**Kick-off: bench gel imager**

Molecular biology labs need to photograph stained electrophoresis gels and cut bands out of them without a darkroom or a separate computer. We will build a touchscreen gel imaging system with a UV transilluminator, about 800 a year. It is a mid-priced instrument: cost matters, but after safety and picture quality.

**Samples.** Gels up to 120 × 120 mm and 6 mm thick. Nucleic acid dyes are excited near 310 nm and glow near 590 nm. Protein gels are viewed in white light on a white background. Bands 0.5 mm apart must show as separate.

**Use**
- Everything is run on the instrument, with gloved fingers. Pictures leave on ordinary USB sticks.
- For cutting, the whole gel must be reachable from above. The hand presses with up to 20 N, and the instrument must not tip.
- Whatever the user opens takes one hand and no more than 25 N.

**UV safety**
- UV goes out before the chamber has opened by 10 mm.
- It may burn with the chamber open only while the user's face is guarded. Software alone must not be able to override this.

**Place**
- It stands on a bench under wall cupboards: at most 450 mm wide, 430 mm deep and 780 mm high, with everything that sticks out except the mains lead's plug.
- At most 35 kg, carried by two people.
- Rooms at 10 to 35 °C. Running buffer gets spilled. Surfaces around the sample are wiped with water or 70% ethanol.

**Power.** 100 to 240 V mains through a standard detachable lead (IEC 60320 C13). Electrical safety to IEC 61010-1.

Processes and suppliers are open.

The designer's answer:

**What the brief turns into**

The hard limits are 780 mm of height, stray light and UV. At 35 kg, each of two carriers lifts 35 × 9.81 / 2 = 172 N. A cutting hand puts 20 N on the sample surface, which must neither break nor tip the instrument.

**Getting a camera above two kinds of gel**

1. *Look straight down.* A mirror and a lying camera would save height, but add a surface to align and keep clean. The height suffices, so the camera stands upright.

2. *Shorten the focus.* The motorised 8–48 mm zoom focuses only from 0.75 m. With the glass at 109.5 mm, the lens alone would start at 860 mm, above the limit. A +2 dioptre close-up lens brings the range to 1/2 = 0.5 m at the far end and 1/(1/0.75 + 2) = 0.3 m at the near end. The UV glass lies 414 mm below it and the white tray's floor 311 mm. The camera ends at 672 mm, under a 700 mm roof.

3. *Field and detail.* The sensor is 7.37 × 4.92 mm with 3072 × 2048 pixels. At the widest zoom the short side sees about 4.92 × 311 / 8 = 191 mm on the tray. Zoomed to 130 mm, one pixel is 0.06 mm, so 0.5 mm covers about eight. A 590/60 nm filter passes the dye's glow.

**Keeping light out while air gets in**

4. *A box within the cabinet.* The electronics and lamps draw about 46 W (computer 25, UV 14, white light 4, fan 2, lens 1.5), so the cabinet needs vents. One shared space would let vent light onto the gel. A matt black steel box, 316 mm wide inside, is therefore welded along its seams. Its wires pass through sealing grommets, and a foam collar closes the gap at the lens. Above it, a 120 mm rear fan works with 160 side holes of 3.5 mm.

5. *A side-hung door.* A door that lifts would cover the screen. This one swings on two concealed hinges whose pin lies 1.5 mm outside the cabinet's side, so it can swing open by 180°. Its foam gasket is squeezed from 5 to 3.5 mm. Two 14 N magnets hold it. At the free edge they need 27 N, and the gasket gives back about 8.5 N, so it opens at 19 N. A finger recess in the frame replaces a knob.

**Bringing the gel to the knife**

6. *A drawer.* With fixed glass, the user would cut 138 mm inside the mouth, under the chamber's ceiling. A drawer on two 250 mm full-extension slides brings the rear edge of a 120 mm gel 24 mm ahead of the fascia. A sprung detent in each slide holds it shut; with rolling drag it opens at about 15 N.

7. *Light from below.* Fluorescent tubes need ballasts and warm-up. LEDs go out at once, which suits an interlock. A 6 × 6 field at 27 mm pitch takes 36 × 0.049 A × 8 V = 14 W. Its heat goes into a bright 2 mm aluminium pan, which also reflects UV and carries the glass.

8. *Spills and pressure.* The 4 mm black filter glass passes UV and stops the LEDs' visible light. It is bonded under a 304 stainless top with a 176 mm window, leaving 28 mm round the largest gel for the knife. The top has no screw holes and laps over the drawer's walls on a gasket. Taken as a strip, the glass sees 20 × 180 / 4 ÷ (176 × 4² / 6) = 2 MPa. Right under a knife's point, the plate formula gives about 3.5 MPa; annealed glass bears some 7 MPa for long.

**Who may switch the UV on**

9. *Door.* A magnet in the door works a reed switch inside the mouth. The door's liner is aluminium, which lets the field through.

10. *Cutting.* An orange shield of hard-coated polycarbonate, 265 × 310 mm, leans back over the window; hands come in from the sides. Its two feet have 28 mm tongues that drop into a 5 mm slot behind the drawer's front, open below so that it drains. A magnet in one foot closes a second reed, and the processor's override signal has to pass through it. Software alone therefore cannot light the UV with the door open, provided that the board lets the UV current flow only through hardware that the reeds enable.

**Making 800 a year**

| Pieces | Process | What it asks of the shape |
|---|---|---|
| Cabinet, dark box, drawer | DC01 steel, mostly 1.5 mm, laser-cut, bent, welded, powder-coated | one bend radius apart from the rolled shoulders, pressed-in nuts, bare earth points |
| Fascia, door | injection-moulded ABS V0 | 3 mm walls, 0.6° draft, thin ribs |
| Handles (three per unit) | injection-moulded ABS | no slides in the tool |
| White tray | injection-moulded PP | 2 mm walls, 1° draft |
| Diffusers; shield | laser-cut acrylic; milled hard-coated polycarbonate | flat |
| Shield feet, lens tower | sawn aluminium extrusion, square steel tube | constant section |
| Gaskets, seals, collar | die-cut | flat rings |
| Drawer top, LED pan, door liner, camera stand | laser-cut 304 stainless or 5052 aluminium | flat, or simple bends with open corners |
| Feet; circuit boards | moulded NBR rubber; FR4 | tapered walls; wide supply tracks |

Stamping dies would not pay at this volume. Moulds do for the front pieces, because bosses, ribs and rounded edges come in one shot.

IEC 61010-1 asks handles to hold four times the weight. With the fingertips 8 mm behind the sheet's outer face, a handle's roof of 2.5 mm would see 4 × 172 × 6.5 ÷ (82 × 2.5² / 6) = 52 MPa, beyond ABS's 40 or so. The roof is therefore 4 mm thick and sees 4 × 172 × 6.5 ÷ (82 × 4² / 6) = 20 MPa, at the cost of 1.5 mm of finger room; the whole handle is to be tested at 688 N.

**Bought in**

- 10.4 inch touch computer, camera, zoom, close-up lens and filter
- enclosed 12 V, 100 W supply, fan, and fused C14 inlet with switch
- slides, hinges, magnets, reeds, two USB sockets and filter glass

**Order of assembly**

1. Weld base, front frame, recess and shell; coat. Fit feet, hinge plates and magnets.
2. Weld and coat the dark box with its lens tower. Fit lamps, door reed, supply, control board and optics.
3. Build the drawer, push it in, and screw its slides to the box from inside with the drawer out.
4. Slide the dark box in from behind and screw it down from below.
5. Fit handles, USB sockets, and the fascia with its computer.
6. Put in tray and shield; hang the door.
7. Connect the earth wires; close the back with the inlet and fan covers.

**Check against the brief**

- *Size:* met. 392 mm over the handles, 378 mm from fascia to mains switch, 700 mm high, where 450, 430 and 780 mm are allowed.
- *Mass:* met by estimate, 30 kg of at most 35. The balance on the two handles is to be tested. Carrying is met by calculation for the handles' roofs, 20 MPa at four times the weight; the whole handle is to be tested.
- *Gel size:* met. The window is 176 mm and the tray's flat floor about 150 mm wide.
- *Dyes and white light:* the glow at 590 nm lies within the filter's 560 to 620 nm, and the tray gives the white background. The UV that reaches the gel at 310 nm and stray light in a lit room are to be measured; evenness over the gel is to be tested.
- *Bands 0.5 mm apart:* met in pixels; lens sharpness and corner shading to be tested. A 6 mm gel on the tray lies 305 mm from the lens, only 5 mm inside the focus range.
- *Screen and USB sticks:* provided; gloved touch to be tested.
- *Reach from above:* met only with the shield off. Under UV the shield covers the gel, so hands come in from the sides, with about 65 mm of height over the gel's front edge. Cutting in that room is to be tested. Question to the buyer: is reaching in from the sides enough while the UV burns?
- *Hand of 20 N:* met by calculation for the glass, 3.5 MPa of about 7. The slides at full stroke are to be tested.
- *Spills:* the top is sealed and the slot drains; to be tested.
- *Opening force:* met by calculation, door 19 N and drawer 15 N, below the 25 N limit. The slides' running drag is to be tested.
- *Tipping:* met by estimate. Drawer, open door and a hand at the front of the glass give about 12 N m about the front feet, against about 35 N m from the rest.
- *UV off within 10 mm:* estimated at 5 mm, to be tested. The steel wall behind the reed weakens the field.
- *Guarded cutting:* the second reed is wired in for this; the board's circuit is to be tested. UV escaping at the shield's open sides is to be measured, as is the dose on hands and wrists beneath it, which need covering. Each interlock has one reed; if the single-fault analysis for IEC 61010-1 finds that too few, a second must be added.
- *Wiping:* met by the choice of materials for the drawer's top, the tray and the shield. Acrylic would craze in ethanol, so the shield is hard-coated polycarbonate, which stands wiping with 70% ethanol and stops 310 nm too; it costs more and has to be milled. Glass, stainless steel, silicone and PP take both. The lamps' diffusers are still acrylic and must change to polycarbonate if ethanol is to reach them; the tray holder's paint is to be tested with it.
- *Mains and lead:* met by the supply's range and the C14 inlet.
- *IEC 61010-1 and 35 °C rooms:* met by calculation for the handles' roofs, by the sum above; the rest is to be tested. The supply sits lower than the vents, so its temperature needs watching.
- *Cost:* not costed, including brushing the edges of the large sheet blanks.

design.py (build123d, millimetres) builds the pieces and their assembly, and ends with product, the parts list, where each made piece names the folder of its shop programs. Its other words: bodies: what moves as one, the first standing still; joins: how the copies of a body hold; joints: a tree, each at 0 in the pose drawn; after: joints that move first; holds_by: the pair that keeps a setting, or hand, or load; lifts_off: kept on by its weight, or free to be pulled out; loose: taken away before the rest moves; stops: copies that meet at the end of a range; followers: pushed along until they touch; springs: their two ends; order: each copy with the way it comes from, and how far; show: about six seconds of the product at work; comes_out: pulls right out; carries: the load of its use; yearly: how many are made in a year; spec: the ratings, loads, sizes and flows of such a product; harnesses: wires and cables with their ends, holds and runs, cut to length. Part 1 of 3:

FILE: design.py
"""Touchscreen gel imager: a steel cabinet with a dark box, a UV drawer, a camera above it and a panel computer."""
from math import copysign, cos, radians, sin, sqrt, tan

from build123d import *


UP, DOWN, FRONT, BACK, LEFT, RIGHT = (0, 0, 1), (0, 0, -1), (0, -1, 0), (0, 1, 0), (-1, 0, 0), (1, 0, 0)
SIDES = (-1, 1)
CUT = Mode.SUBTRACT
ON, UNDER = (Align.CENTER, Align.CENTER, Align.MIN), (Align.CENTER, Align.CENTER, Align.MAX)

# Sheet, mouldings and holes
T = 1.5
M = T / 2  # from a face to the middle of the sheet
BEND = 2 * T  # outside radius
WALL, DRAFT = 3, 0.6  # fascia and door
M3, M3_CLEAR, M4_CLEAR = 3, 3.4, 4.5
M3_WIDE, M4_WIDE = 4, 5.5  # where screws meet a weldment or a large moulding
CLINCH_M3, CLINCH_M4, CLINCH_M6, INSERT_D = 4.2, 5.4, 8.7, 4

# Cabinet: y = 0 is the face of the front frame
HALF, REAR, BOTTOM, TOP, SHOULDER = 190, 341.5, 18, 700, 30
SLOPE, KNEE = 15, 424  # above the knee the front leans back
LEAN = tan(radians(SLOPE))
BROW = (TOP - KNEE) * LEAN  # front edge of the roof
FLANGE, BROW_FLANGE, FRAME_TOP, FRAME_TAB, ROOF_TAB = 18, 28, 443, 250, 80
MOUTH_W, MOUTH_H, MOUTH_Z = 324, 360, 215
RECESS_X, RECESS_DEEP, RECESS_Z, RECESS_RAMP = 175, 17, (110, 315), 13  # finger recess
VENT_D, VENT_FIRST, VENT_PITCH, VENT_COUNT = 3.5, (137, 518), (9, 8), (10, 8)
HANDLE_Y, HANDLE_Z, HANDLE_CUT, HANDLE_MOUTH, HANDLE_FLANGE, HANDLE_RISE, LIP_RISE = 180, 446, (88.6, 42.6), (84, 28), (100, 46), 1.5, 21.5
HANDLE_LIP, HANDLE_BOSS, BOSS_H, STRAP_DRAW = 10, (38, 3.5, -31), 9, 0.3
POCKET, POCKET_ROOF, POCKET_R, ROOT_R, LIP_BACK = [size - 0.6 for size in HANDLE_CUT], 22.3, 1.2, 1, 3.8  # leaves a roof 4 thick at the sheet
SHUT_OFF = 4  # degrees to the pull, where the handle's cavity and core meet
USB_Y, USB_Z, USB_CUT = 281, (441, 456), (18.4, 9.4)
COVER_SEAM, FAN_Z, FAN_HOLES, INLET_AT, STUD_AT = 270, 560, 105, (-110, 60), (-70, 322)

# Mains switch: a sprung plunger in the rocker's stem snaps over the ridge of the contact blade; sizes count from the rocker's pivot
ROCKER_Y, THROW, STEM_W, STEM_L, TRUNNION = 14, 15, 5, 10, (2, 14)
PLUNGER_D, PLUNGER_TOP, NOSE_Z, BLADE_T, BLADE_RISE, BLADE_SLOPE = 3, -5, -11, 0.5, 1.2, radians(30)
ROCKER_SPRING, ROCKER_SPRING_SET = (0.4, 3), 7.5  # wire and outside diameter; fitted length
SWING = radians(THROW / 2)
WELL_X = STEM_W / 2 * cos(SWING) + STEM_L * sin(SWING)  # the stem stops on the well's walls
RIDGE_Z = (NOSE_Z * cos(BLADE_SLOPE + SWING) - (PLUNGER_D + BLADE_T) / 2) / cos(BLADE_SLOPE)
WELL_Z = RIDGE_Z - BLADE_RISE - BLADE_T / 2

# Fascia and door
FACE, CHIN, CREASE, ROUND, SEAM = -28, 420, 452, 16, 0.3
SCREEN_Z, BEZEL, BEZEL_SUNK, PC_BODY = 575, (276, 228, 10), 2, (252, 200, 45)
DOOR_BACK, DOOR_TOP, LINER_Y, LINER_T, LINER = -3, 417, -4.5, 1, (335, 372)
DOOR_Z = (BOTTOM + DOOR_TOP) / 2
FITTING_X, FITTING_Z = 177, (DOOR_Z - 145, DOOR_Z + 145)  # hinges on the left, magnets on the right
HINGE, HINGE_HOLES, PLATE_HOLES, PLATE_T, PIVOT = (13, 44), 15.5, 28, 3, (-14.5, -1.5)
MAGNET_D, MAGNET_H, STRIKER_H = 16, 5, 3
TRIGGER_D, TRIGGER_H = 8, 4  # the reeds' magnets, neodymium N35: the steel wall under the door's reed draws off much of the field
GASKET_W, GASKET_T, GASKET_LAP = 10, 5, 3.5  # squeezed to 3.5 where it laps the frame
BUMPER_H = 6
CLAMP_REACH = PC_BODY[2] - WALL - 0.85 * BUMPER_H  # the clamps' pads are squeezed by 15%

# Dark box, inside faces
BOX_X, BOX_BACK, FLOOR, CEILING = 158, 295, 39, 391
DECK, WALL_TOP, LAND = CEILING + T, CEILING - T, 7  # the side walls run on as a land for the welds
LEDGE_Z, LEDGE_W, LEDGE_Y = 215, 18, 52
LAMP_Y, LAMP_Z, LAMP_TILT, STRIP, STRIP_HOLES, SPACER_H, DIFFUSER_T = 165, 356, 45, (185, 18), 74, 8, 2
SENSOR_Y, SENSOR_Z = 12, 362
AXIS_Y = 138  # the optical axis, over the middle of the glass
TOWER, TOWER_H, TOWER_T = 90, 115, 2
CAP_Z = DECK + TOWER_H + T
STAND_Y = AXIS_Y + TOWER / 2 + BEND  # clear of the lens's corners at any turn of its thread
FILTER_Z, RING_H, LENS_H, CAMERA, STAND_T = CAP_Z + 7, 7, 97, (68, 68, 45), 3
CAMERA_Z = FILTER_Z + 2 * RING_H + LENS_H
BOARD_T, CONTROL, CONTROL_HOLES = 1.6, (100, 80), (90, 70)
SUPPLY, TERMINAL_PITCH = (97, 129, 30), 9.5

# Drawer
SLIDE_W, SLIDE_L, SLIDE_T, SLIDE_Y, SLIDE_Z, STROKE = 13.1, 250, 1.2, 12, 67, 250  # a 12.7 slide takes a gap of 12.7 to 13.5
DRAWER_X, DRAWER_Y, DRAWER_Z, DRAWER_FACE_TOP = BOX_X - SLIDE_W, (11.5, 248), (50, 112), 106
HALF_OUT = STROKE / 2
INNER_HOLES, OUTER_HOLES = (30, 48, 133, 213), (13, 100, 230)  # from the slide's front end
ACCESS_HOLES = [x - HALF_OUT for x in INNER_HOLES[2:]] + [x + HALF_OUT for x in OUTER_HOLES[:2]]  # every screw is reached with the drawer out
# Each slide's hold-in detent: a sprung ball in the outer member bears on a ramp of the inner one, and draws it against the end tab
DETENT_X, DETENT_D, BALL_D, BALL_Z, BALL_TRAVEL = SLIDE_L - 5, 7, 5, 9.1, (-1.2, 0.1)
RAMP_H, RAMP_SLOPE, DETENT_SPRING = 1.3, radians(30), (0.5, 4.5)  # the spring's wire and outside diameter
DETENT_SPRING_SET = BALL_Z - SLIDE_T - sqrt((BALL_D / 2) ** 2 - (DETENT_SPRING[1] / 2 - DETENT_SPRING[0]) ** 2)  # the ball sits in the last coil
SLOT = 5  # between the drawer's front and its box: it takes the shield's tongues, and is open below
EAVE, RIM_SEAL_T, RIM_SEAL_SET, RAIL_PLAY = 1, 3, 2, 0.3  # the top laps over the walls on a foam gasket, free and fitted
RIM = DRAWER_Z[1] - T - RIM_SEAL_SET
DRAWER_TOP = (2 * (DRAWER_X + EAVE), DRAWER_Y[1] + EAVE - DRAWER_Y[0] - SLOT)
WINDOW, GLASS, GLASS_T, SEAL_T, MARKS = 176, 190, 4, 1, 120  # one seal bonds the glass to its frame, another beds it on the LED pan
GLASS_TOP = DRAWER_Z[1] - T - SEAL_T
PAN_T, PAN_X, PAN_TOP, PAD_T = 2, 86, GLASS_TOP - GLASS_T - SEAL_T, 0.5
UV_BOARD, UV_HOLES, LED_PITCH, LED_ROWS = 160, 108, 27, 6
CABLE_X, CABLE_Z = 54, 75  # the drawer's cable
PAIR_D, LEAD_D = 2.5, 3.5  # sleeved wires, on which the grommets close against light
SHIELD, SHIELD_LEAN, SHOE_X, SHOE_W, TONGUE, SHOE_POCKET = (265, 310, 4), 43, 95, 45, 28, TRIGGER_D + 0.2
TRAY, TRAY_T, TRAY_EAR, TRAY_GRIP = (296, 156, 7), 2, 9, (50, 14)


def at(point, way=UP, along=None):
    """A seat at that point, whose z looks the given way."""
    return Plane(point, x_dir=along, z_dir=way).location


def grid(w, h):
    return [Pos(sx * w / 2, sy * h / 2) for sx in SIDES for sy in SIDES]


def below(seats, depth):
    return [seat * Pos(0, 0, -depth) for seat in seats]


def behind(seats, grip):
    """Where a nut stands, at the far side of what its screw grips."""
    return [seat * Rot(180, 0, 0) for seat in below(seats, grip)]


# Places of the pieces
SCREEN = at((0, FACE + (SCREEN_Z - CREASE) * LEAN, SCREEN_Z), (0, -1, LEAN), RIGHT)
PC_BACK = -BEZEL_SUNK - PC_BODY[2]
CLAMPS = [SCREEN * Rot(0, 0, a) * Pos(PC_BODY[0] / 2, 0, PC_BACK) for a in (0, 180)]
CLAMP_PADS = [place * at((10, s * 45, CLAMP_REACH), DOWN) for place in CLAMPS for s in SIDES]
FEET = [Pos(s * 170, y, BOTTOM) for s in SIDES for y in (20, 315)]
HANDLES = [at((s * HALF, HANDLE_Y, HANDLE_Z), (s, 0, 0), (0, s, 0)) for s in SIDES]
PULL = at((0, DRAWER_Y[0] - T, 75), FRONT, RIGHT)
*HANDLE_CUTS, PULL_CUT = (place * Pos(0, HANDLE_LIP / 2) for place in HANDLES + [PULL])
HANDLE_SHUT = Plane(at((0, HANDLE_MOUTH[1] / 2, LIP_BACK), BACK, RIGHT) * Rot(-SHUT_OFF, 0, 0))  # between the handle's mouth and its hollow
PORTS = [at((HALF, USB_Y, z), RIGHT, BACK) for z in USB_Z]
HINGES = [Pos(-FITTING_X, 0, z) for z in FITTING_Z]
MAGNETS = [at((FITTING_X, -MAGNET_H, z), FRONT) for z in FITTING_Z]
STRIKERS = behind(MAGNETS, 0)
SENSOR = at((BOX_X, SENSOR_Y, SENSOR_Z), LEFT, UP)
TRIGGER = at((BOX_X - 6, LINER_Y, SENSOR_Z - 9), BACK)  # the magnet faces one end of the reed, which is blind at its middle
LAMPS = [Pos(s * BOX_X, LAMP_Y, LAMP_Z) * Rot(0, 0, 90 + 90 * s) for s in SIDES]
LAMP_FACE = Pos(M, 0, 0) * Rot(0, LAMP_TILT, 0) * at((M, 0, 12.5), RIGHT, BACK)
STRIPS = [LAMPS[0] * LAMP_FACE, LAMPS[1] * LAMP_FACE * Rot(0, 0, 180)]  # both plugs toward the front
SLIDES = [at((s * BOX_X, SLIDE_Y + SLIDE_L / 2, SLIDE_Z), (-s, 0, 0), BACK) * Pos(-SLIDE_L / 2, 0, 0) for s in SIDES]
DETENTS = [place * Pos(DETENT_X, 0) for place in SLIDES]
CONTROL_AT, SUPPLY_AT = Pos(100, 205, CEILING + 8), Pos(-100, 150, DECK)
PAN = Pos(0, AXIS_Y, DRAWER_Z[0] + T)
UV_AT = PAN * Pos(0, 0, PAN_T + PAD_T)
TOP_AT = Pos(0, DRAWER_Y[0] + SLOT + DRAWER_TOP[1] / 2, DRAWER_Z[1] - T)
RAILS = [Pos(0, 130, DRAWER_Z[1] - T) * Rot(0, 0, a) * Pos(DRAWER_X - T - RAIL_PLAY, 0) for a in (180, 0)]
RAIL_HOLES = [at((0, s * 90, -9), RIGHT, BACK) for s in SIDES]
SHOES = [Pos(s * SHOE_X, DRAWER_Y[0], DRAWER_Z[1]) for s in SIDES]
SHOE_MAGNET = at((0, 11, 0), DOWN)  # in the sole, over one end of the shield's reed
SHIELD_SENSOR = SHOES[1] * at((-9, 12, -T), DOWN, RIGHT)
SHOE_SLOT = Pos(0, 6.5, 9) * Rot(90 - SHIELD_LEAN, 0, 0)  # the shield's lower edge; y runs up the shield
SHIELD_AT = Pos(0, DRAWER_Y[0], DRAWER_Z[1]) * SHOE_SLOT * Pos(0, SHIELD[1] / 2, -SHIELD[2] / 2)
TRAY_AT = Pos(0, TRAY_GRIP[1] + TRAY[1] / 2, FLOOR)  # stored under the drawer, its grip ahead of the drawer's front
TRAY_STOPS = [TRAY_AT * at((s * 140, TRAY[1] / 2 + 5, 0), DOWN) for s in SIDES]
FAN = at((0, REAR, FAN_Z), FRONT, RIGHT)
INLET = at((INLET_AT[0], REAR + T, INLET_AT[1]), BACK, LEFT)
ROCKER, STEM = INLET * Pos(0, ROCKER_Y), Rot(0, -THROW / 2, 0)
PLUNGER = ROCKER * STEM * Pos(0, 0, PLUNGER_TOP)
STUD = Pos(*STUD_AT, BOTTOM)
TABS = {"Shell-1": at((HALF - T, 310, 200), LEFT, UP), "Chamber floor-1": at((110, BOX_BACK + T, 200), BACK, UP),  # earth tabs, by their sheets
        "Lower cover-1": at((110, REAR, 200), FRONT, UP), "Upper cover-1": at((130, REAR, 340), FRONT, DOWN)}
DECK_GROMMETS = [Pos(x, y, CEILING + M) for x, y in ((-140, 50), (140, 50), (140, 30))]
WALL_GROMMET, DRAWER_GROMMET, PAN_GROMMET = (at((CABLE_X, y, CABLE_Z), BACK) for y in (BOX_BACK + M, DRAWER_Y[1] - M, AXIS_Y + PAN_X + PAN_T / 2))
TIES_ON = {  # cable tie mounts, by what they stick to; the cable runs along their x
    "Camera deck-1": {"fork": at((120, 115, DECK), UP, FRONT), "across 1": at((50, 50, DECK), UP, LEFT), "across 2": at((-70, 50, DECK), UP, LEFT), "dc": at((0, 260, DECK), UP, RIGHT),
                      "clip": at((40, 280, DECK), UP, RIGHT), "mains 4": at((-122, 265, DECK), UP, FRONT)},
    "Lens tower-1": {"tower": at((TOWER / 2, AXIS_Y + 20, CAP_Z - 25), RIGHT, DOWN)},
    "Power supply-1": {"computer": SUPPLY_AT * at((10, 10, SUPPLY[2]), UP, FRONT)},
    "Chamber floor-1": {**{f"{name} {k}": at((x, BOX_BACK + T, 5 + 115 * k), BACK, way) for name, x, way in (("mains", -125, UP), ("uv", CABLE_X, DOWN)) for k in (1, 2, 3)},
                        "loop": at((CABLE_X - 28, BOX_BACK, CABLE_Z), FRONT, LEFT)},
    "Drawer box-1": {"drawer": at((CABLE_X - 28, DRAWER_Y[1], CABLE_Z), BACK, RIGHT),
                     **{f"reed {k}": at((115, y, DRAWER_Z[0] + T), UP, FRONT) for k, y in ((1, 200), (2, 110))}}}
TIES = {name: place for mounts in TIES_ON.values() for name, place in mounts.items()}

# Seats of the screws, under their heads
FOOT_SCREWS = behind(FEET, 6.6)
BOX_SCREWS = [at((s * (BOX_X - 9), y, BOTTOM), DOWN) for s in SIDES for y in (45, 260)]
CHIN_SCREWS = [at((s * 110, 2 * T, FRAME_TOP - 10), BACK) for s in SIDES]
BROW_SCREWS = [at((s * 120, BROW + T, TOP - 19), BACK) for s in SIDES]
CLAMP_SCREWS = [place * at((-10, s * 45, -T), DOWN) for place in CLAMPS for s in SIDES]
UPPER_SCREWS = [at((s * x, REAR + T, z), BACK) for s in SIDES for x, z in ((HALF - 10, COVER_SEAM + 15), (HALF - 10, 455), (HALF - 10, 625), (ROOF_TAB, TOP - 10))]
LOWER_SCREWS = [at((s * x, REAR + T, z), BACK) for x, z in ((HALF - 10, COVER_SEAM - 15), (HALF - 10, 140), (150, BOTTOM + 10)) for s in SIDES]
BOSSES = [at((s * HANDLE_BOSS[0], *HANDLE_BOSS[1:]), DOWN) for s in SIDES]
HANDLE_SCREWS = [place * seat for place in HANDLES + [PULL] for seat in below(BOSSES, -T - STRAP_DRAW)]
FAN_SCREWS = behind([FAN * p for p in grid(FAN_HOLES, FAN_HOLES)], T)
INLET_SCREWS = [INLET * Pos(s * 20, 0, 3) for s in SIDES]
PLATE_SCREWS = [h * at((0, 0, s * PLATE_HOLES), FRONT) for h in HINGES for s in SIDES]
HINGE_SCREWS = [h * at((0, -T, s * HINGE_HOLES), FRONT) for h in HINGES for s in SIDES]
LEAF_SCREWS = [h * at((0, DOOR_BACK, s * HINGE_HOLES), BACK) for h in HINGES for s in SIDES]
LINER_SCREWS = [at((i * 149, LINER_Y + LINER_T, MOUTH_Z + k * 168), BACK) for i in (-1, 0, 1) for k in (-1, 0, 1) if i or k]
SENSOR_SCREWS = [SENSOR * Pos(s * 11, 0, 3) for s in SIDES]
LAMP_SCREWS = [place * at((T, s * 70, -12), RIGHT) for place in LAMPS for s in SIDES]
STRIP_SCREWS = [place * Pos(s * STRIP_HOLES, 0, BOARD_T + SPACER_H + DIFFUSER_T) for place in STRIPS for s in SIDES]
INNER_SCREWS = [place * at((x, 0, SLIDE_W - SLIDE_T), DOWN) for place in SLIDES for x in INNER_HOLES]
OUTER_SCREWS = [place * Pos(x, 0, SLIDE_T) for place in SLIDES for x in OUTER_HOLES]
FRAME_SCREWS = below([place * hole for place in RAILS for hole in RAIL_HOLES], -T - RAIL_PLAY)
UV_SCREWS = [UV_AT * p * Pos(0, 0, BOARD_T) for p in grid(UV_HOLES, UV_HOLES)]
CONTROL_SCREWS = [CONTROL_AT * p * Pos(0, 0, BOARD_T) for p in grid(*CONTROL_HOLES)]
SUPPLY_SCREWS = [SUPPLY_AT * at((0, s * 39, -T), DOWN) for s in SIDES]
STAND_SCREWS = [at((s * 20, STAND_Y + STAND_T, CAP_Z + 14), BACK) for s in SIDES]
CAMERA_SCREWS = [at((s * 20, AXIS_Y + CAMERA[1] / 2 + STAND_T, CAMERA_Z + 22), BACK) for s in SIDES]
INSERTS = below(LEAF_SCREWS, 3) + below(STRIKERS, STRIKER_H)
NUTS_IN = {  # M3 clinch nuts, by their sheets
    "Shell-1": behind(UPPER_SCREWS + LOWER_SCREWS[:4], 2 * T), "Base-1": behind(LOWER_SCREWS[4:], 2 * T),
    "Front frame-1": behind(MAGNETS, MAGNET_H + T), "Lower cover-1": behind(INLET_SCREWS, 3 + T),
    "Left wall-1": behind(LAMP_SCREWS[:2], 2 * T), "Right wall-1": behind(LAMP_SCREWS[2:], 2 * T) + behind(SENSOR_SCREWS, 3 + T),
    **{f"Lamp bracket-{k}": behind([place * Pos(s * STRIP_HOLES, 0) for s in SIDES], T) for k, place in enumerate(STRIPS, 1)},
    "Drawer box-1": behind(UV_SCREWS, BOARD_T + PAD_T + PAN_T + T),
    **{f"Frame rail-{k}": behind([place * hole for hole in RAIL_HOLES], T) for k, place in enumerate(RAILS, 1)}}


# Features that several pieces share
def bent(plane, middle, start, end, t=T, radius=None):
    """Sheet folded along its middle line, from start to end along the plane's axis."""
    way = copysign(1, sum(plane.z_dir))
    with BuildPart() as sheet:
        with BuildSketch(plane.offset(way * start)):
            with BuildLine():
                FilletPolyline(*middle, radius=radius or 1.5 * t)
            trace(line_width=t)
        extrude(amount=way * (end - start))
    return sheet.part


def plate(w, h, t, r=0, z=0, draft=0):
    with BuildPart() as slab:
        with BuildSketch(Plane.XY.offset(z)):
            RectangleRounded(w, h, r) if r else Rectangle(w, h)
        extrude(amount=t, taper=draft)
    return slab.part


def turned(*profile):
    with BuildPart() as body:
        with BuildSketch(Plane.XZ):
            Polygon(*profile, align=None)
        revolve()
    return body.part


def put(shape, seats, mode=Mode.ADD):
    add([seat * shape for seat in seats], mode=mode)


def drill(seats, d, depth=8):
    with Locations(*seats):
        Cylinder(d / 2, depth, align=UNDER, mode=CUT)


def countersink(seats):
    """For ISO 10642 M3."""
    put(turned((0, 0), (3.4, 0), (1.7, -1.9), (1.7, -6), (0, -6)), seats, CUT)


def boss(d, height):
    return turned((0, 0), (d / 2, 0), (d / 2 + height / 100, -height), (0, -height))


def core_pin(d, depth, seat=0):
    """A boss's hole, down to the wall: straight where an insert sits, then tapered."""
    return turned((0, 0), (d / 2, 0), *[(d / 2, -seat)] * bool(seat), (d / 2 - (depth - seat) / 100, -depth), (0, -depth))


def arch(bottom, inset=0):
    """The cabinet's outline from the front, with its round shoulders."""
    with BuildSketch() as outline:
        with Locations((0, (bottom + TOP) / 2)):
            Rectangle(2 * (HALF - inset), TOP - bottom - 2 * inset)
        fillet(outline.vertices().group_by(Axis.Y)[-1], SHOULDER - inset)
    return outline.sketch


def edge_flange(corner, inward, turn, length, height):
    """Folds a flange on an edge of the shell, with a relief at each end; corner is the middle of the fold, outside."""
    seat = at(corner, Vector(inward).cross(Vector(turn)), inward)
    put(plate(2 * BEND, 2 * BEND, length, z=-length / 2), [seat], CUT)
    put(plate(2 * (BEND + M), 2 * BEND, T, z=-M), [seat * Pos(0, 0, s * (length / 2 + M)) for s in SIDES], CUT)
    put(bent(Plane.XY, [(2 * BEND, M), (M, M), (M, height)], -length / 2, length / 2), [seat])


# Cabinet: one weldment, TIG-welded at the front corners and ground flush
def make_shell():
    x, (low, high) = HALF - M, RECESS_Z
    with BuildPart() as shell:
        add(bent(Plane.XZ, [(-x, BOTTOM), (-x, TOP - M), (x, TOP - M), (x, BOTTOM)], 0, REAR, radius=SHOULDER - M))
        with BuildSketch(Plane.YZ):
            Polygon((0, KNEE), (BROW, TOP - T), (BROW, TOP), (0, TOP), align=None)
        extrude(amount=HALF, both=True, mode=CUT)
        with BuildSketch(Plane.YZ.offset(HALF)):
            Polygon((0, low), (T, low), (RECESS_DEEP, low + RECESS_RAMP), (RECESS_DEEP, high - RECESS_RAMP), (T, high), (0, high), align=None)
        extrude(amount=-T, mode=CUT)
        side, roof = TOP - 2 * SHOULDER - BOTTOM, 2 * (HALF - 2 * SHOULDER)
        for s in SIDES:  # the flanges end clear of the roll that forms the shoulders, and the camera passes between those of the roof
            edge_flange((s * HALF, REAR, BOTTOM + side / 2), FRONT, (-s, 0, 0), side, FLANGE)
            edge_flange((s * ROOF_TAB, REAR, TOP), FRONT, DOWN, 50, FLANGE)
        edge_flange((0, BROW, TOP), BACK, DOWN, roof, BROW_FLANGE)
        with BuildSketch(Plane.YZ):
            with Locations([(VENT_FIRST[0] + (i + k % 2 / 2) * VENT_PITCH[0], VENT_FIRST[1] + k * VENT_PITCH[1]) for i in range(VENT_COUNT[0]) for k in range(VENT_COUNT[1])]):
                Circle(VENT_D / 2)
        extrude(amount=HALF, both=True, mode=CUT)
        put(plate(*HANDLE_CUT, T, 2, -T), HANDLE_CUTS, CUT)
        put(plate(*USB_CUT, T, 1, -T), PORTS, CUT)
        drill(BROW_SCREWS, M4_WIDE)
        drill(NUTS_IN["Shell-1"], CLINCH_M3)
    return shell.part


def make_base():
    x, z = HALF - T - M, BOTTOM + M
    with BuildPart() as base:
        add(bent(Plane.XZ, [(-x, BOTTOM + 14), (-x, z), (x, z), (x, BOTTOM + 14)], T, REAR - BEND))
        add(bent(Plane.YZ, [(T, z), (REAR - M, z), (REAR - M, BOTTOM + FLANGE)], 1 + FLANGE - HALF, HALF - FLANGE - 1))
        drill(behind(FEET, 0), CLINCH_M6)
        drill(behind([STUD], 0), 4)
        drill(BOX_SCREWS, M4_WIDE)
        drill(NUTS_IN["Base-1"], CLINCH_M3)
    return base.part


def make_front_frame():
    with BuildPart() as frame:
        with BuildSketch(Plane.XZ):
            with Locations((0, BOTTOM)):
                Rectangle(2 * (HALF - T), KNEE - BOTTOM, align=(Align.CENTER, Align.MIN))
                Rectangle(FRAME_TAB, FRAME_TOP - BOTTOM, align=(Align.CENTER, Align.MIN))  # carries the fascia
            with Locations((0, MOUTH_Z)):
                RectangleRounded(MOUTH_W, MOUTH_H, 7, mode=CUT)
            with Locations((RECESS_X, RECESS_Z[0])):
                Rectangle(HALF - RECESS_X, RECESS_Z[1] - RECESS_Z[0], align=Align.MIN, mode=CUT)
            with Locations([(-FITTING_X, z) for z in FITTING_Z]):
                SlotOverall(HINGE[1] + 1, HINGE[0] + 1, rotation=90, mode=CUT)  # room to set the door
        extrude(amount=-T)
        drill(MAGNETS, CLINCH_M3)
        drill(PLATE_SCREWS, M3_WIDE)
        drill(CHIN_SCREWS, M4_WIDE)
    return frame.part


def make_finger_recess():
    (low, high), y = RECESS_Z, RECESS_DEEP + M
    with BuildPart() as recess:
        add(bent(Plane.YZ, [(T + M, low - 0.3), (y, low + RECESS_RAMP - 0.3), (y, high - RECESS_RAMP + 0.3), (T + M, high + 0.3)], RECESS_X + T, HALF - T))
        add(bent(Plane.XY, [(HALF - T, y), (RECESS_X - M, y), (RECESS_X - M, T)], low + RECESS_RAMP + 1, high - RECESS_RAMP - 1))
        with BuildSketch(Plane.YZ.offset(RECESS_X)):
            Polygon((T, low), (RECESS_DEEP - BEND, low + RECESS_RAMP + 1), (RECESS_DEEP - BEND, high - RECESS_RAMP - 1), (T, high), align=None)
        extrude(amount=-T)
    return recess.part


def make_upper_cover():
    with BuildPart() as cover:
        with BuildSketch(Plane.XZ.offset(-REAR)):
            add(arch(COVER_SEAM + 0.25))
        extrude(amount=-T)
        with BuildSketch(Plane(FAN)):  # fan grille
            for r in range(57, 15, -8):
                Circle(r)
                Circle(r - 5, mode=CUT)
            Rectangle(120, 4, mode=CUT)
            Rectangle(4, 120, mode=CUT)
        extrude(amount=-T, mode=CUT)
        drill(UPPER_SCREWS, M3_WIDE)
        drill(FAN_SCREWS, M4_CLEAR)
    return cover.part


def make_lower_cover():
    with BuildPart() as cover:
        put(plate(2 * HALF, COVER_SEAM - BOTTOM, T, 1), [at((0, REAR, (COVER_SEAM + BOTTOM) / 2), BACK, RIGHT)])
        put(plate(27.5, 47.5, T, 1, -T), [INLET], CUT)
        drill(LOWER_SCREWS, M3_WIDE)
        drill(INLET_SCREWS, CLINCH_M3)
    return cover.part


def make_foot():
    with BuildPart() as foot:
        add(turned((3.2, 0), (15, 0), (15, -4), (12, -BOTTOM), (7, -BOTTOM), (6.5, -5), (3.2, -5)))
        fillet(foot.edges().filter_by(GeomType.CIRCLE).group_by(Axis.Z)[0], 1.5)
    return foot.part


def handle_mouth():
    """The way in for the fingers; its floor slopes up toward the back."""
    with BuildPart() as mouth:
        put(plate(*HANDLE_MOUTH, 23, draft=1), [at((0, 0, 3), DOWN, RIGHT)])
        back = mouth.faces().sort_by(Axis.Z)[0]
        chamfer(back.edges().sort_by(Axis.Y)[0], 15, 14, reference=back)
        fillet(mouth.edges().sort_by(Axis.Z)[:-4], POCKET_R)
        split(bisect_by=HANDLE_SHUT, keep=Keep.BOTTOM)
    return mouth.part


def handle_hollow():
    """The room for the fingertips behind the lip, cored from the back."""
    with BuildPart() as hollow:
        add(plate(82.6, 2 * POCKET_ROOF, LIP_BACK - HANDLE_BOSS[2], z=HANDLE_BOSS[2], draft=DRAFT))
        fillet(hollow.edges().sort_by(Axis.Z)[4:], POCKET_R)
        split(bisect_by=HANDLE_SHUT)
    return hollow.part


def handle_root():
    """The pocket's outline where it passes the sheet."""
    with BuildSketch() as root:
        with Locations((0, HANDLE_LIP / 2)):
            Rectangle(*POCKET)
        fillet(root.vertices().group_by(Axis.Y)[0], 3)
        fillet(root.vertices().group_by(Axis.Y)[-1], 4.5)
    return root.sketch


def handle_relief():
    """The radius at the pocket's root is sunk into the flange, so that this lies flat on the sheet."""
    with BuildPart() as relief:
        with BuildSketch(Plane.XZ):
            with Locations((POCKET[0] / 2 + ROOT_R, 0)):
                Circle(ROOT_R)
        sweep(path=handle_root().wire())
    return relief.part


def make_handle():
    """A pocket that rises behind a hanging lip; a strap behind the sheet shuts its back and draws it into its cut-out."""
    w, back = POCKET[0], HANDLE_BOSS[2]
    with BuildPart() as pocket:
        extrude(handle_root(), amount=back, taper=DRAFT)
        with BuildSketch(Plane.YZ) as underside:
            Polygon((-17, -5.5), (-1, back + BOSS_H), (9.6, back + BOSS_H), (9.8, back), (-17, back), align=None)
            fillet(underside.vertices().group_by(Axis.Y)[1], POCKET_R)
        extrude(amount=w, both=True, mode=CUT)
        put(boss(6, BOSS_H + 1), BOSSES)
        fillet(pocket.edges().filter_by(lambda e: e.is_closed).group_by(Axis.Z)[-1], ROOT_R)
        put(core_pin(2.4, BOSS_H), BOSSES, CUT)
    with BuildPart() as handle:
        put(plate(*HANDLE_FLANGE, 3, 4, draft=3), [Pos(0, HANDLE_RISE)])
        put(plate(w + 4, 14.6, 6, 3, draft=8), [Pos(0, LIP_RISE)])
        fillet(handle.faces().sort_by(Axis.Z)[-1].edges(), 1.4)
        add(handle_relief(), mode=CUT)
        add(pocket.part)
        add(handle_mouth(), mode=CUT)
        add(handle_hollow(), mode=CUT)
    return handle.part


def make_handle_strap():
    x, z = HANDLE_CUT[0] / 2 + 2, HANDLE_BOSS[2] - STRAP_DRAW - M
    with BuildPart() as strap:  # its legs bear on the sheet before its web meets the bosses
        add(bent(Plane.XZ, [(-x, -T), (-x, z), (x, z), (x, -T)], -8, 26))
        drill(below(BOSSES, -T - STRAP_DRAW), M3_CLEAR)
    return strap.part


# Fascia and door
def fascia_body(inset=0):
    with BuildPart() as body:
        with BuildSketch(Plane.XZ.offset(-BROW - 10)):
            add(arch(CHIN - 0.4, inset - 0.4))
        extrude(amount=BROW + 10 - FACE - inset, taper=DRAFT)
        fillet(body.faces().sort_by(Axis.Y)[0].edges().group_by(Axis.Z)[1:][0], ROUND - inset)
        split(bisect_by=Plane(SCREEN).offset(-inset), keep=Keep.BOTTOM)
        fillet(max(body.faces().filter_by(Plane(SCREEN)), key=lambda f: f.area).edges(), 5 - inset)
        fillet(body.faces().sort_by(Axis.Z)[0].edges().sort_by(Axis.Y)[:-1], 4 - inset)
    return body.part


def behind_fascia():
    """All that lies behind the seam between fascia and cabinet."""
    with BuildPart() as rest:
        with BuildSketch(Plane.YZ):
            Polygon((-SEAM, 300), (200, 300), (200, 800), ((800 - KNEE) * LEAN - SEAM, 800), (-SEAM, KNEE), align=None)
        extrude(amount=300, both=True)
    return rest.part


def make_fascia():
    posts = ((below(CHIN_SCREWS, 2 * T), 25.3, -1), (below(BROW_SCREWS, T), 35.5, 1))
    with BuildPart() as ribs:
        for seats, height, way in posts:  # gussets from the bosses to the rim
            put(plate(1.8, 16, height, draft=0.55), [at(root.position + (0, 0, way * 11), BACK, RIGHT) for root in below(seats, height + 1.5)])
        put(plate(2, 20, 34, draft=0.55), [at((s * (FRAME_TAB / 2 + 1), FACE + 2, CHIN + 10), BACK, RIGHT) for s in SIDES])
        with BuildSketch(Plane.YZ):  # two lugs rest on the front frame, each side of its tab
            Polygon((-SEAM, CHIN), (-SEAM, KNEE), (10, KNEE + 0.3), (10, CHIN), align=None)
        extrude(amount=HALF, both=True, mode=CUT)
        add(fascia_body(WALL / 2), mode=Mode.INTERSECT)
    with BuildPart() as fascia:
        add(fascia_body())
        add(fascia_body(WALL), mode=CUT)
        add(behind_fascia(), mode=CUT)
        add(ribs.part)
        put(plate(BEZEL[0] + 10, BEZEL[1] + 10, BEZEL_SUNK + 1, BEZEL[2] + 5, WALL - 1, SLOPE + 5), [SCREEN * Rot(180, 0, 0)])  # ledge
        put(plate(BEZEL[0] + 1.6, BEZEL[1] + 1.6, BEZEL_SUNK, BEZEL[2] + 0.8, 0, SLOPE + 1), [SCREEN * Rot(180, 0, 0)], CUT)
        with BuildSketch(Plane(SCREEN).offset(-WALL)):
            RectangleRounded(PC_BODY[0] + 2, PC_BODY[1] + 4, 2)
        extrude(amount=6, dir=BACK, both=True, mode=CUT)
        for seats, height, _ in posts:
            put(boss(8.4, height + 1.5), seats)
            put(core_pin(3.55, height), seats, CUT)
    return fascia.part


def door_body(inset=0):
    with BuildPart() as body:
        put(plate(2 * (HALF - inset), DOOR_TOP - BOTTOM - 2 * inset, DOOR_BACK - FACE - inset, draft=DRAFT), [at((0, DOOR_BACK, DOOR_Z), FRONT, RIGHT)])
        fillet(body.faces().sort_by(Axis.Y)[0].edges().filter_by(Axis.Z), ROUND - inset)
        fillet([e for k in (0, -1) for e in body.faces().sort_by(Axis.Z)[k].edges().sort_by(Axis.Y)[:-1]], 4 - inset)
    return body.part


def make_door():
    high = LINER_Y - FACE - WALL + 1  # ribs and bosses rise from the skin to the liner
    root = at((0, LINER_Y - high, MOUTH_Z), BACK, RIGHT)
    w, h = LINER[0] / 2, LINER[1] / 2
    with BuildPart() as ribs:
        put(plate(*LINER, high, 6, draft=0.55), [root])
        put(plate(LINER[0] - 3.2, LINER[1] - 3.2, high, 4.4, draft=0.55), behind([root], -high), CUT)
        rim = [Pos(s * (w + 14), MOUTH_Z - DOOR_Z + z) for s in SIDES for z in (-170, *range(-120, 121, 40), 170)]
        rim += [Pos(x, s * (h + 14)) * Rot(0, 0, 90) for s in SIDES for x in range(-120, 121, 40)]
        rim += [Pos(i * (w + 8), k * (h + 8)) * Rot(0, 0, 45 * i * k) for i in SIDES for k in SIDES]
        put(plate(30, 1.7, high - 0.5, draft=0.55), [root * p for p in rim])
        for s in (-1, 0, 1):  # grid under the liner
            put(plate(2 * w - 2, 1.7, 8, draft=0.55), [root * Pos(0, 42 + s * 84)])
            put(plate(1.7, 2 * h - 2, 8, draft=0.55), [root * Pos(42 + s * 84, 0)])
        put(boss(5.8, high), below(LINER_SCREWS, LINER_T))
        put(boss(2 * INSERT_D, high), INSERTS)
        for x, y, z in (seat.position for seat in INSERTS):  # ribs tie these bosses to both walls, and seat the hinges across their width
            put(plate(30, 1.9, y - root.position.Y, draft=0.55), [root * Pos(copysign(w + 14, x), MOUTH_Z - z)])
        put(boss(TRIGGER_D + 3.2, high), [TRIGGER])
        add(door_body(WALL / 2), mode=Mode.INTERSECT)
    with BuildPart() as door:
        add(door_body())
        add(door_body(WALL), mode=CUT)
        add(ribs.part)
        put(core_pin(2.4, high - 1), below(LINER_SCREWS, LINER_T), CUT)
        for seat in INSERTS:
            put(core_pin(INSERT_D, seat.position.Y - FACE - WALL, 7), [seat], CUT)
        r = TRIGGER_D / 2 + 0.15
        put(turned((0, 0), (r, 0), (r, -TRIGGER_H), (r - 0.7, -TRIGGER_H), (r - 0.9, 1 - high), (0, 1 - high)), [TRIGGER], CUT)  # sensor magnet
    return door.part


def make_door_liner():
    with BuildPart() as liner:
        put(plate(*LINER, LINER_T, 6), [at((0, LINER_Y, MOUTH_Z), BACK, RIGHT)])
        drill(LINER_SCREWS, M3_WIDE)
    return liner.part


def ring(w, h, band, t, r):
    with BuildPart() as seal:
        add(plate(w, h, t, r))
        add(plate(w - 2 * band, h - 2 * band, t, 2), mode=CUT)
    return seal.part


def make_door_gasket():
    return ring(MOUTH_W + 2 * GASKET_LAP, MOUTH_H + 2 * GASKET_LAP, GASKET_W, GASKET_T, 8)


def make_hinge_plate():
    with BuildPart() as backing:
        add(plate(16, 2 * PLATE_HOLES + 12, PLATE_T, 2, -PLATE_T))
        add(plate(9.4, 18.4, PLATE_T, 1, -PLATE_T), mode=CUT)
        drill([Pos(0, s * y) for s in SIDES for y in (HINGE_HOLES, PLATE_HOLES)], M3)
    return backing.part


# Dark box: floor, back and deck butt between the side walls and are welded all along, against light and spills; matt black
def make_wall(s):
    x = s * (BOX_X + M)
    with BuildPart() as wall:
        add(bent(Plane.XY, [(s * (BOX_X + 10), T + M), (x, T + M), (x, BOX_BACK + LAND)], BOTTOM + T + BEND, DECK + LAND))
        add(bent(Plane.XZ, [(x, FLOOR), (x, BOTTOM + T + M), (s * (BOX_X - 18), BOTTOM + T + M)], 30, BOX_BACK - 20))
        drill(BOX_SCREWS + OUTER_SCREWS, CLINCH_M4)
        drill(LAMP_SCREWS + SENSOR_SCREWS, CLINCH_M3)
    return wall.part


def make_left_wall():
    return make_wall(-1)


def make_right_wall():
    return make_wall(1)


def make_chamber_floor():
    """Floor and back wall in one."""
    z = FLOOR - M
    with BuildPart() as floor:
        add(bent(Plane.YZ, [(T + M, FLOOR - 14), (T + M, z), (BOX_BACK + M, z), (BOX_BACK + M, WALL_TOP)], -BOX_X, BOX_X))
        drill(below([WALL_GROMMET], -T), 10)
    return floor.part


def make_camera_deck():
    y, z, bore = BOX_BACK + T + M, CEILING + M, TOWER - 2 * TOWER_T
    with BuildPart() as deck:
        add(bent(Plane.YZ, [(T + M, CHIN - 5), (T + M, z), (y, z), (y, DECK - 15)], -BOX_X, BOX_X))
        put(plate(FRAME_TAB - 10, T, FRAME_TOP - CHIN + 5), [Pos(0, T + M, CHIN - 5)])
        put(plate(bore, bore, T, TOWER_T), [Pos(0, AXIS_Y, CEILING)], CUT)
        drill(below(DECK_GROMMETS, -T), 10)
        drill(CHIN_SCREWS, M4_WIDE)
        drill(SUPPLY_SCREWS, M3_CLEAR)
        drill(CONTROL_SCREWS, CLINCH_M3, 12)
    return deck.part


def make_lens_tower():
    return ring(TOWER, TOWER, TOWER_T, TOWER_H, 2 * TOWER_T)


def make_tower_cap():
    y, z = STAND_Y - M, CAP_Z - M
    with BuildPart() as cap:
        add(bent(Plane.YZ, [(AXIS_Y - TOWER / 2, z), (y, z), (y, CAP_Z + 26)], -TOWER / 2, TOWER / 2))
        drill([Pos(0, AXIS_Y, CAP_Z)], 42)
        drill(STAND_SCREWS, CLINCH_M4)
    return cap.part


def make_tray_holder():
    x, y, z = BOX_X - M, BOX_BACK - M, LEDGE_Z - M
    with BuildPart() as holder:
        add(bent(Plane.XZ, [(-x, LEDGE_Z - 14), (-x, z), (x, z), (x, LEDGE_Z - 14)], LEDGE_Y, BOX_BACK - BEND))
        add(bent(Plane.YZ, [(LEDGE_Y, z), (y, z), (y, LEDGE_Z - 14)], BEND - BOX_X, BOX_X - BEND))
        put(plate(2 * (BOX_X - LEDGE_W), 2 * (BOX_BACK - LEDGE_W), T, 5, -T), [Pos(0, 0, LEDGE_Z)], CUT)
        put(plate(TRAY[0] + 2, TRAY[1] + 2, T, 1, -T), [Pos(0, AXIS_Y, LEDGE_Z)], CUT)  # the tray drops in here, under the lens
    return holder.part


def make_lamp_bracket():
    a = radians(LAMP_TILT)
    with BuildPart() as bracket:
        add(bent(Plane.XZ, [(M, -20), (M, 0), (M + 22 * sin(a), 22 * cos(a))], -STRIP[0] / 2, STRIP[0] / 2))
        drill([LAMPS[0].inverse() * seat for seat in LAMP_SCREWS[:2]], M3_CLEAR)
        drill([LAMP_FACE * Pos(s * STRIP_HOLES, 0) for s in SIDES], CLINCH_M3)
    return bracket.part


def panel(w, h, t, r, holes):
    with BuildPart() as sheet:
        add(plate(w, h, t, r))
        drill(below(holes, -t), 3.2)
    return sheet.part


def make_lamp_board():
    return panel(*STRIP, BOARD_T, 1, [Pos(s * STRIP_HOLES, 0) for s in SIDES])


def make_diffuser():
    return panel(2 * STRIP_HOLES + 12, STRIP[1], DIFFUSER_T, 2, [Pos(s * STRIP_HOLES, 0) for s in SIDES])


def make_control_board():
    return panel(*CONTROL, BOARD_T, 3, grid(*CONTROL_HOLES))


def make_camera_stand():
    low, high = STAND_Y + STAND_T / 2, AXIS_Y + (CAMERA[1] + STAND_T) / 2
    with BuildPart() as stand:
        add(bent(Plane.YZ, [(low, CAP_Z + 2), (low, CAMERA_Z + 4 - (low - high)), (high, CAMERA_Z + 4), (high, CAMERA_Z + 40)], -32, 32, t=STAND_T))
        drill(STAND_SCREWS + CAMERA_SCREWS, M4_CLEAR)
    return stand.part


def make_lens_collar():
    return turned((21, 0), (30, 0), (30, 10), (21, 10))


def make_screen_clamp():
    with BuildPart() as clamp:
        add(bent(Plane.XZ, [(-18, -M), (3, -M), (3, CLAMP_REACH - M), (16, CLAMP_REACH - M)], -60, 60))
        drill([CLAMPS[0].inverse() * seat for seat in CLAMP_SCREWS[:2]], M4_CLEAR)
    return clamp.part


# Drawer
def pull_way():
    """Room for the handle and its strap, behind the drawer's front."""
    return PULL_CUT * plate(HANDLE_CUT[0] + 8, HANDLE_CUT[1] + 1, SLOT + 2 * T, 2, -SLOT - 2 * T)


def make_drawer_box():
    (face, back), low, x = DRAWER_Y, DRAWER_Z[0], DRAWER_X - M
    front, foot = face + SLOT, low + BEND + T
    with BuildPart() as box:
        add(bent(Plane.XZ, [(-x, RIM), (-x, low + M), (x, low + M), (x, RIM)], front + BEND, back - BEND))
        add(bent(Plane.YZ, [(front + M, RIM), (front + M, low + M), (back - M, low + M), (back - M, RIM)], BEND - DRAWER_X, DRAWER_X - BEND))
        put(plate(T, back - face, RIM - foot), [Pos(s * x, (face + back) / 2, foot) for s in SIDES])  # the sides run on to the drawer's front
        put(plate(2 * (DRAWER_X - T - 0.2), T, RIM - foot), [Pos(0, y, foot) for y in (front + M, back - M)])  # the corners are welded shut
        add(pull_way(), mode=CUT)
        drill(INNER_SCREWS, CLINCH_M4)
        put(plate(M3_CLEAR, 5, T, 1.6, -T), FRAME_SCREWS, CUT)  # slots let the glass come down on its bed
        drill(UV_SCREWS, CLINCH_M3)
        drill(below([DRAWER_GROMMET], -T), 10)
    return box.part


def make_drawer_spacer():
    """Shuts the slot round the handle; its shoulders lead the shield's tongues to their places."""
    x = SHOE_X - SHOE_W / 2 - 1
    with BuildPart() as spacer:
        with BuildSketch(Plane.XZ.offset(-DRAWER_Y[0])):
            Polygon((-x, DRAWER_Z[0]), (x, DRAWER_Z[0]), (x, RIM - 16), (x - 7, RIM), (7 - x, RIM), (-x, RIM - 16), align=None)
        extrude(amount=-SLOT)
        add(pull_way(), mode=CUT)
    return spacer.part


def make_drawer_front():
    with BuildPart() as front:
        with BuildSketch(Plane.XZ.offset(-DRAWER_Y[0])) as face:
            with Locations((0, DRAWER_Z[0])):
                Rectangle(2 * DRAWER_X, DRAWER_FACE_TOP - DRAWER_Z[0], align=(Align.CENTER, Align.MIN))
            fillet(face.vertices().group_by(Axis.Y)[-1], 20)
        extrude(amount=T)
        put(plate(*HANDLE_CUT, T, 2, -T), [PULL_CUT], CUT)
    return front.part


def make_glass_frame():
    with BuildPart() as frame:
        add(plate(*DRAWER_TOP, T, 1))
        put(plate(WINDOW, WINDOW, T, 2), [Pos(0, AXIS_Y - TOP_AT.position.Y)], CUT)
    return frame.part


def make_frame_rail():
    with BuildPart() as rail:
        add(bent(Plane.XZ, [(-16, -M), (-M, -M), (-M, -16)], -100, 100))
        drill(RAIL_HOLES, CLINCH_M3)
    return rail.part


def make_frame_gasket():
    return ring(*DRAWER_TOP, RIM_SEAL_T, RIM_SEAL_T, 1)


def make_glass_seal():
    return ring(GLASS, GLASS, (GLASS - WINDOW) / 2, SEAL_T, 3)


def make_led_pan():
    """Heat spreader, bright reflector walls and the seat of the glass in one."""
    x, z, rim = PAN_X + PAN_T / 2, PAN_TOP - PAN.position.Z - PAN_T / 2, PAN_X + 14
    with BuildPart() as pan:
        for plane in (Plane.XZ, Plane.YZ):
            add(bent(plane, [(-rim, z), (-x, z), (-x, PAN_T / 2), (x, PAN_T / 2), (x, z), (rim, z)], PAN_T - PAN_X, PAN_X - PAN_T, t=PAN_T))
        drill(below(grid(UV_HOLES, UV_HOLES), -PAN_T), M3_CLEAR)
        drill(below([PAN.inverse() * PAN_GROMMET], -PAN_T), 10)
    return pan.part


def make_thermal_pad():
    return panel(UV_BOARD, UV_BOARD, PAD_T, 3, grid(UV_HOLES, UV_HOLES))


def make_uv_board():
    return panel(UV_BOARD, UV_BOARD, BOARD_T, 3, grid(UV_HOLES, UV_HOLES))


def make_shield():
    return plate(*SHIELD, 10)


def make_shield_shoe():
    """An extrusion: a tapered tongue for the drawer's slot, a sole, and a slanted slot for the shield."""
    gap, jaw, play, nose = SHIELD[2] / 2 + 0.2, 3.5, 0.35, DRAWER_FACE_TOP + 1 - DRAWER_Z[1]
    slot = [(SHOE_SLOT * Pos(0, u, v)).position for u, v in ((10, -gap - jaw), (10, -gap), (0, -gap), (0, gap), (36, gap), (36, gap + jaw), (-4, gap + jaw))]
    tongue = [(play, nose), (play, 7 - TONGUE), (2, -TONGUE), (SLOT - 2, -TONGUE), (SLOT - play, 7 - TONGUE), (SLOT - play, 0)]
    with BuildPart() as shoe:
        with BuildSketch(Plane.YZ):
            Polygon((-T, nose), *tongue, (slot[0].Y, 0), *[(p.Y, p.Z) for p in slot], (-T, 8), align=None)
        extrude(amount=SHOE_W / 2, both=True)
        r = SHOE_POCKET / 2
        put(turned((0, 0), (r, 0), (r, -TRIGGER_H), (0, -TRIGGER_H - 0.6 * r)), [SHOE_MAGNET], CUT)
    return shoe.part


def tray_body(inset=0):
    with BuildPart() as body:
        put(plate(TRAY[0] - 2 * inset, TRAY[1] - 2 * inset, TRAY[2] - inset, 6 - inset, draft=1), [at((0, 0, TRAY[2]), DOWN, RIGHT)])
        fillet(body.faces().sort_by(Axis.Z)[0].edges(), 3 - inset)
    return body.part

def make_white_tray():
    """A shallow pan that hangs in the holder's seat by two ears, with a beaded grip in front."""
    (w, h, top), (grip, reach) = TRAY, TRAY_GRIP
    with BuildPart() as tray:
        add(tray_body())
        put(plate(w + 2 * TRAY_EAR, h - 16, TRAY_T, 3, draft=1), [at((0, 0, top), DOWN, RIGHT)])
        put(plate(grip, 2 * reach, TRAY_T, 3, draft=1), [at((0, -h / 2, top), DOWN, RIGHT)])
        put(plate(grip - 4, TRAY_T, 2.5, 0.8, draft=1), [Pos(0, 1.5 - h / 2 - reach, top)])
        add(tray_body(TRAY_T), mode=CUT)
    return tray.part


# Bought units
def make_computer():
    with BuildPart() as computer:
        add(plate(*BEZEL[:2], 3, BEZEL[2], -BEZEL_SUNK))
        chamfer(computer.faces().sort_by(Axis.Z)[-1].edges(), 0.8)
        put(ring(252, 202, 0.8, 0.6, 2.8), [Pos(0, 0, 0.4)], CUT)  # edge of the touch glass
        add(plate(211, 158, 1, z=0), mode=CUT)
        add(plate(*PC_BODY, 2, PC_BACK))
        drill([SCREEN.inverse() * seat for seat in CLAMP_SCREWS], 4, 9)
    return computer.part


def make_camera():
    with BuildPart() as camera:  # C-mount female, 25.4 x 0.794, 17.526 to the sensor
        add(plate(*CAMERA, 6))
        drill([Rot(180, 0, 0)], 25.4, 17.526)
        drill([Pos(0, -AXIS_Y, -CAMERA_Z) * seat for seat in CAMERA_SCREWS], 4, 11)
    return camera.part


def make_zoom_lens():
    with BuildPart() as lens:  # C-mount male above, M46 x 0.75 below
        add(turned((0, 6), (23, 6), (23, 0), (26, 0), (26, 15), (20, 15), (20, LENS_H), (12.7, LENS_H), (12.7, LENS_H + 4), (0, LENS_H + 4)))
        add(plate(64, 64, 70, 8, 15))
    return lens.part


def make_optic_ring():
    return turned((0, 5), (21, 5), (21, 4), (23, 4), (23, 0), (26, 0), (26, RING_H), (23, RING_H), (23, RING_H + 3), (21, RING_H + 3), (21, RING_H + 1), (0, RING_H + 1))  # M46 x 0.75


def make_filter_glass():
    with BuildPart() as glass:
        add(plate(GLASS, GLASS, GLASS_T, 3))
        with BuildSketch(Plane.XY.offset(GLASS_T)):  # the corners of the sample area
            Rectangle(MARKS + 2, MARKS + 2)
            for size in ((MARKS, MARKS), (GLASS, MARKS - 20), (MARKS - 20, GLASS)):
                Rectangle(*size, mode=CUT)
        extrude(amount=-0.1, mode=CUT)
    return glass.part


def make_supply():
    with BuildPart() as supply:
        add(plate(*SUPPLY, 1))
        put(plate(76, 28, 14, z=16), [Pos(0, SUPPLY[1] / 2)], CUT)  # terminal strip
        drill([SUPPLY_AT.inverse() * seat for seat in SUPPLY_SCREWS], M3)
    return supply.part


def make_fan():
    with BuildPart() as fan:  # 120 mm frame, holes on a 105 square
        add(plate(120, 120, 25, 6))
        drill([Pos(0, 0, 25)], 116, 25)
        drill(below(grid(FAN_HOLES, FAN_HOLES), -25), 4.3, 25)
        Cylinder(21, 24, align=ON)
        put(plate(118, 4, 3), [Rot(0, 0, a) for a in (0, 90)])
        put(plate(38, 22, 1.2, 3), [Rot(0, 0, k * 360 / 7) * Pos(36, 0, 14) * Rot(35, 0, 0) for k in range(7)])
    return fan.part


def make_inlet():
    with BuildPart() as inlet:  # IEC 60320 C14 below, fuse drawer, rocker above
        add(plate(48, 58, 3, 5))
        add(plate(27, 47, 19, 1, -19))
        with BuildSketch(Plane.XY.offset(3)) as mouth:
            with Locations((0, -13)):
                Rectangle(24, 16.5)
            fillet(mouth.vertices().group_by(Axis.Y)[0], 2)
            chamfer(mouth.vertices().group_by(Axis.Y)[-1], 4.5)
        extrude(amount=-17, mode=CUT)
        put(plate(2, 4, 12, z=-14), [Pos(s * 7, -15) for s in SIDES])
        put(plate(2, 4, 15, z=-14), [Pos(0, -11)])  # earth makes first
        put(ring(22, 7, 0.5, 1, 2.5), [Pos(0, 1, 2)], CUT)
        with Locations((0, ROCKER_Y)):
            add(plate(20.4, 11, 8, z=-5), mode=CUT)
            Box(2 * WELL_X, STEM_W + 0.4, -WELL_Z, align=UNDER, mode=CUT)
            Cylinder(TRUNNION[0] / 2 + 0.05, TRUNNION[1] + 0.4, rotation=(90, 0, 0), mode=CUT)
        drill([INLET.inverse() * seat for seat in INLET_SCREWS], M3_CLEAR)
    return inlet.part


def make_rocker():
    with BuildPart() as rocker:
        with BuildSketch(Plane.XZ):
            Polygon((-9, -1), (0, -5), (9, -2), (9, 7), (0, 5), (-9, 4), align=None)
        extrude(amount=5.4, both=True)
        Cylinder(TRUNNION[0] / 2, TRUNNION[1], rotation=(90, 0, 0))
        put(plate(STEM_W, STEM_W, STEM_L, z=-STEM_L), [STEM])
        drill([STEM * Pos(0, 0, PLUNGER_TOP + ROCKER_SPRING_SET)], PLUNGER_D + 0.1, 2 * STEM_L)
    return rocker.part


def make_rocker_plunger():
    with BuildPart() as plunger:
        Cylinder(PLUNGER_D / 2, PLUNGER_TOP - NOSE_Z, align=UNDER)
        with Locations((0, 0, NOSE_Z - PLUNGER_TOP)):
            Sphere(PLUNGER_D / 2)
    return plunger.part


def make_contact_blade():
    end, foot, z = WELL_X - 0.05, BLADE_RISE / tan(BLADE_SLOPE), RIDGE_Z - BLADE_RISE
    middle = [(-end, z), (-foot, z), (0, RIDGE_Z), (foot, z), (end, z)]
    return bent(Plane.XZ, middle, -STEM_W / 2, STEM_W / 2, t=BLADE_T)


def make_spring(size, length):
    wire, d = size
    return make_tube(d - 2 * wire, d, length)


def make_usb_port():
    w, h = USB_CUT[0] - 0.4, USB_CUT[1] - 0.4
    with BuildPart() as port:  # USB type A, for a plug of 12 x 4.5
        add(plate(26, 13, 2, 5))
        add(plate(w, h, 24, 1, -24))
        put(plate(w + 1.4, 5, 3, draft=13), [at((0, 0, -T - 0.3), DOWN, RIGHT)])  # barbs, behind the sheet and its coat
        add(plate(12.5, 5.1, 11, z=-9), mode=CUT)
        put(plate(11, 1.8, 10, z=-9), [Pos(0, 1)])
    return port.part


def make_hinge_half(moving):
    """Concealed hinge; its links turn about one pin."""
    face, way = (DOOR_BACK, BACK) if moving else (-T, FRONT)
    seat = at((0, face, 0), way, RIGHT)
    with BuildPart() as half:
        put(plate(*HINGE, 3, 6.4, -3), [seat])
        put(plate(9, 18, 12, 1, -15), [seat])
        countersink([seat * Pos(0, s * HINGE_HOLES) for s in SIDES])
        for z in (0,) if moving else (-5, 5):
            put(plate(11, 1.4, 4.8, z=-2.4), [Pos(PIVOT[0] + 5.5, DOOR_BACK + 0.7 if moving else -0.7, z)])
            with Locations((*PIVOT, z)):
                Cylinder(2, 4.8)
        with Locations(PIVOT):
            Cylinder(1.05, 6, mode=CUT) if moving else Cylinder(1, 6)
    return half.part


def make_disc(height):
    """Pot magnet, or its steel counter disc."""
    with BuildPart() as disc:
        Cylinder(MAGNET_D / 2, height, align=UNDER)
        countersink([Location()])
    return disc.part
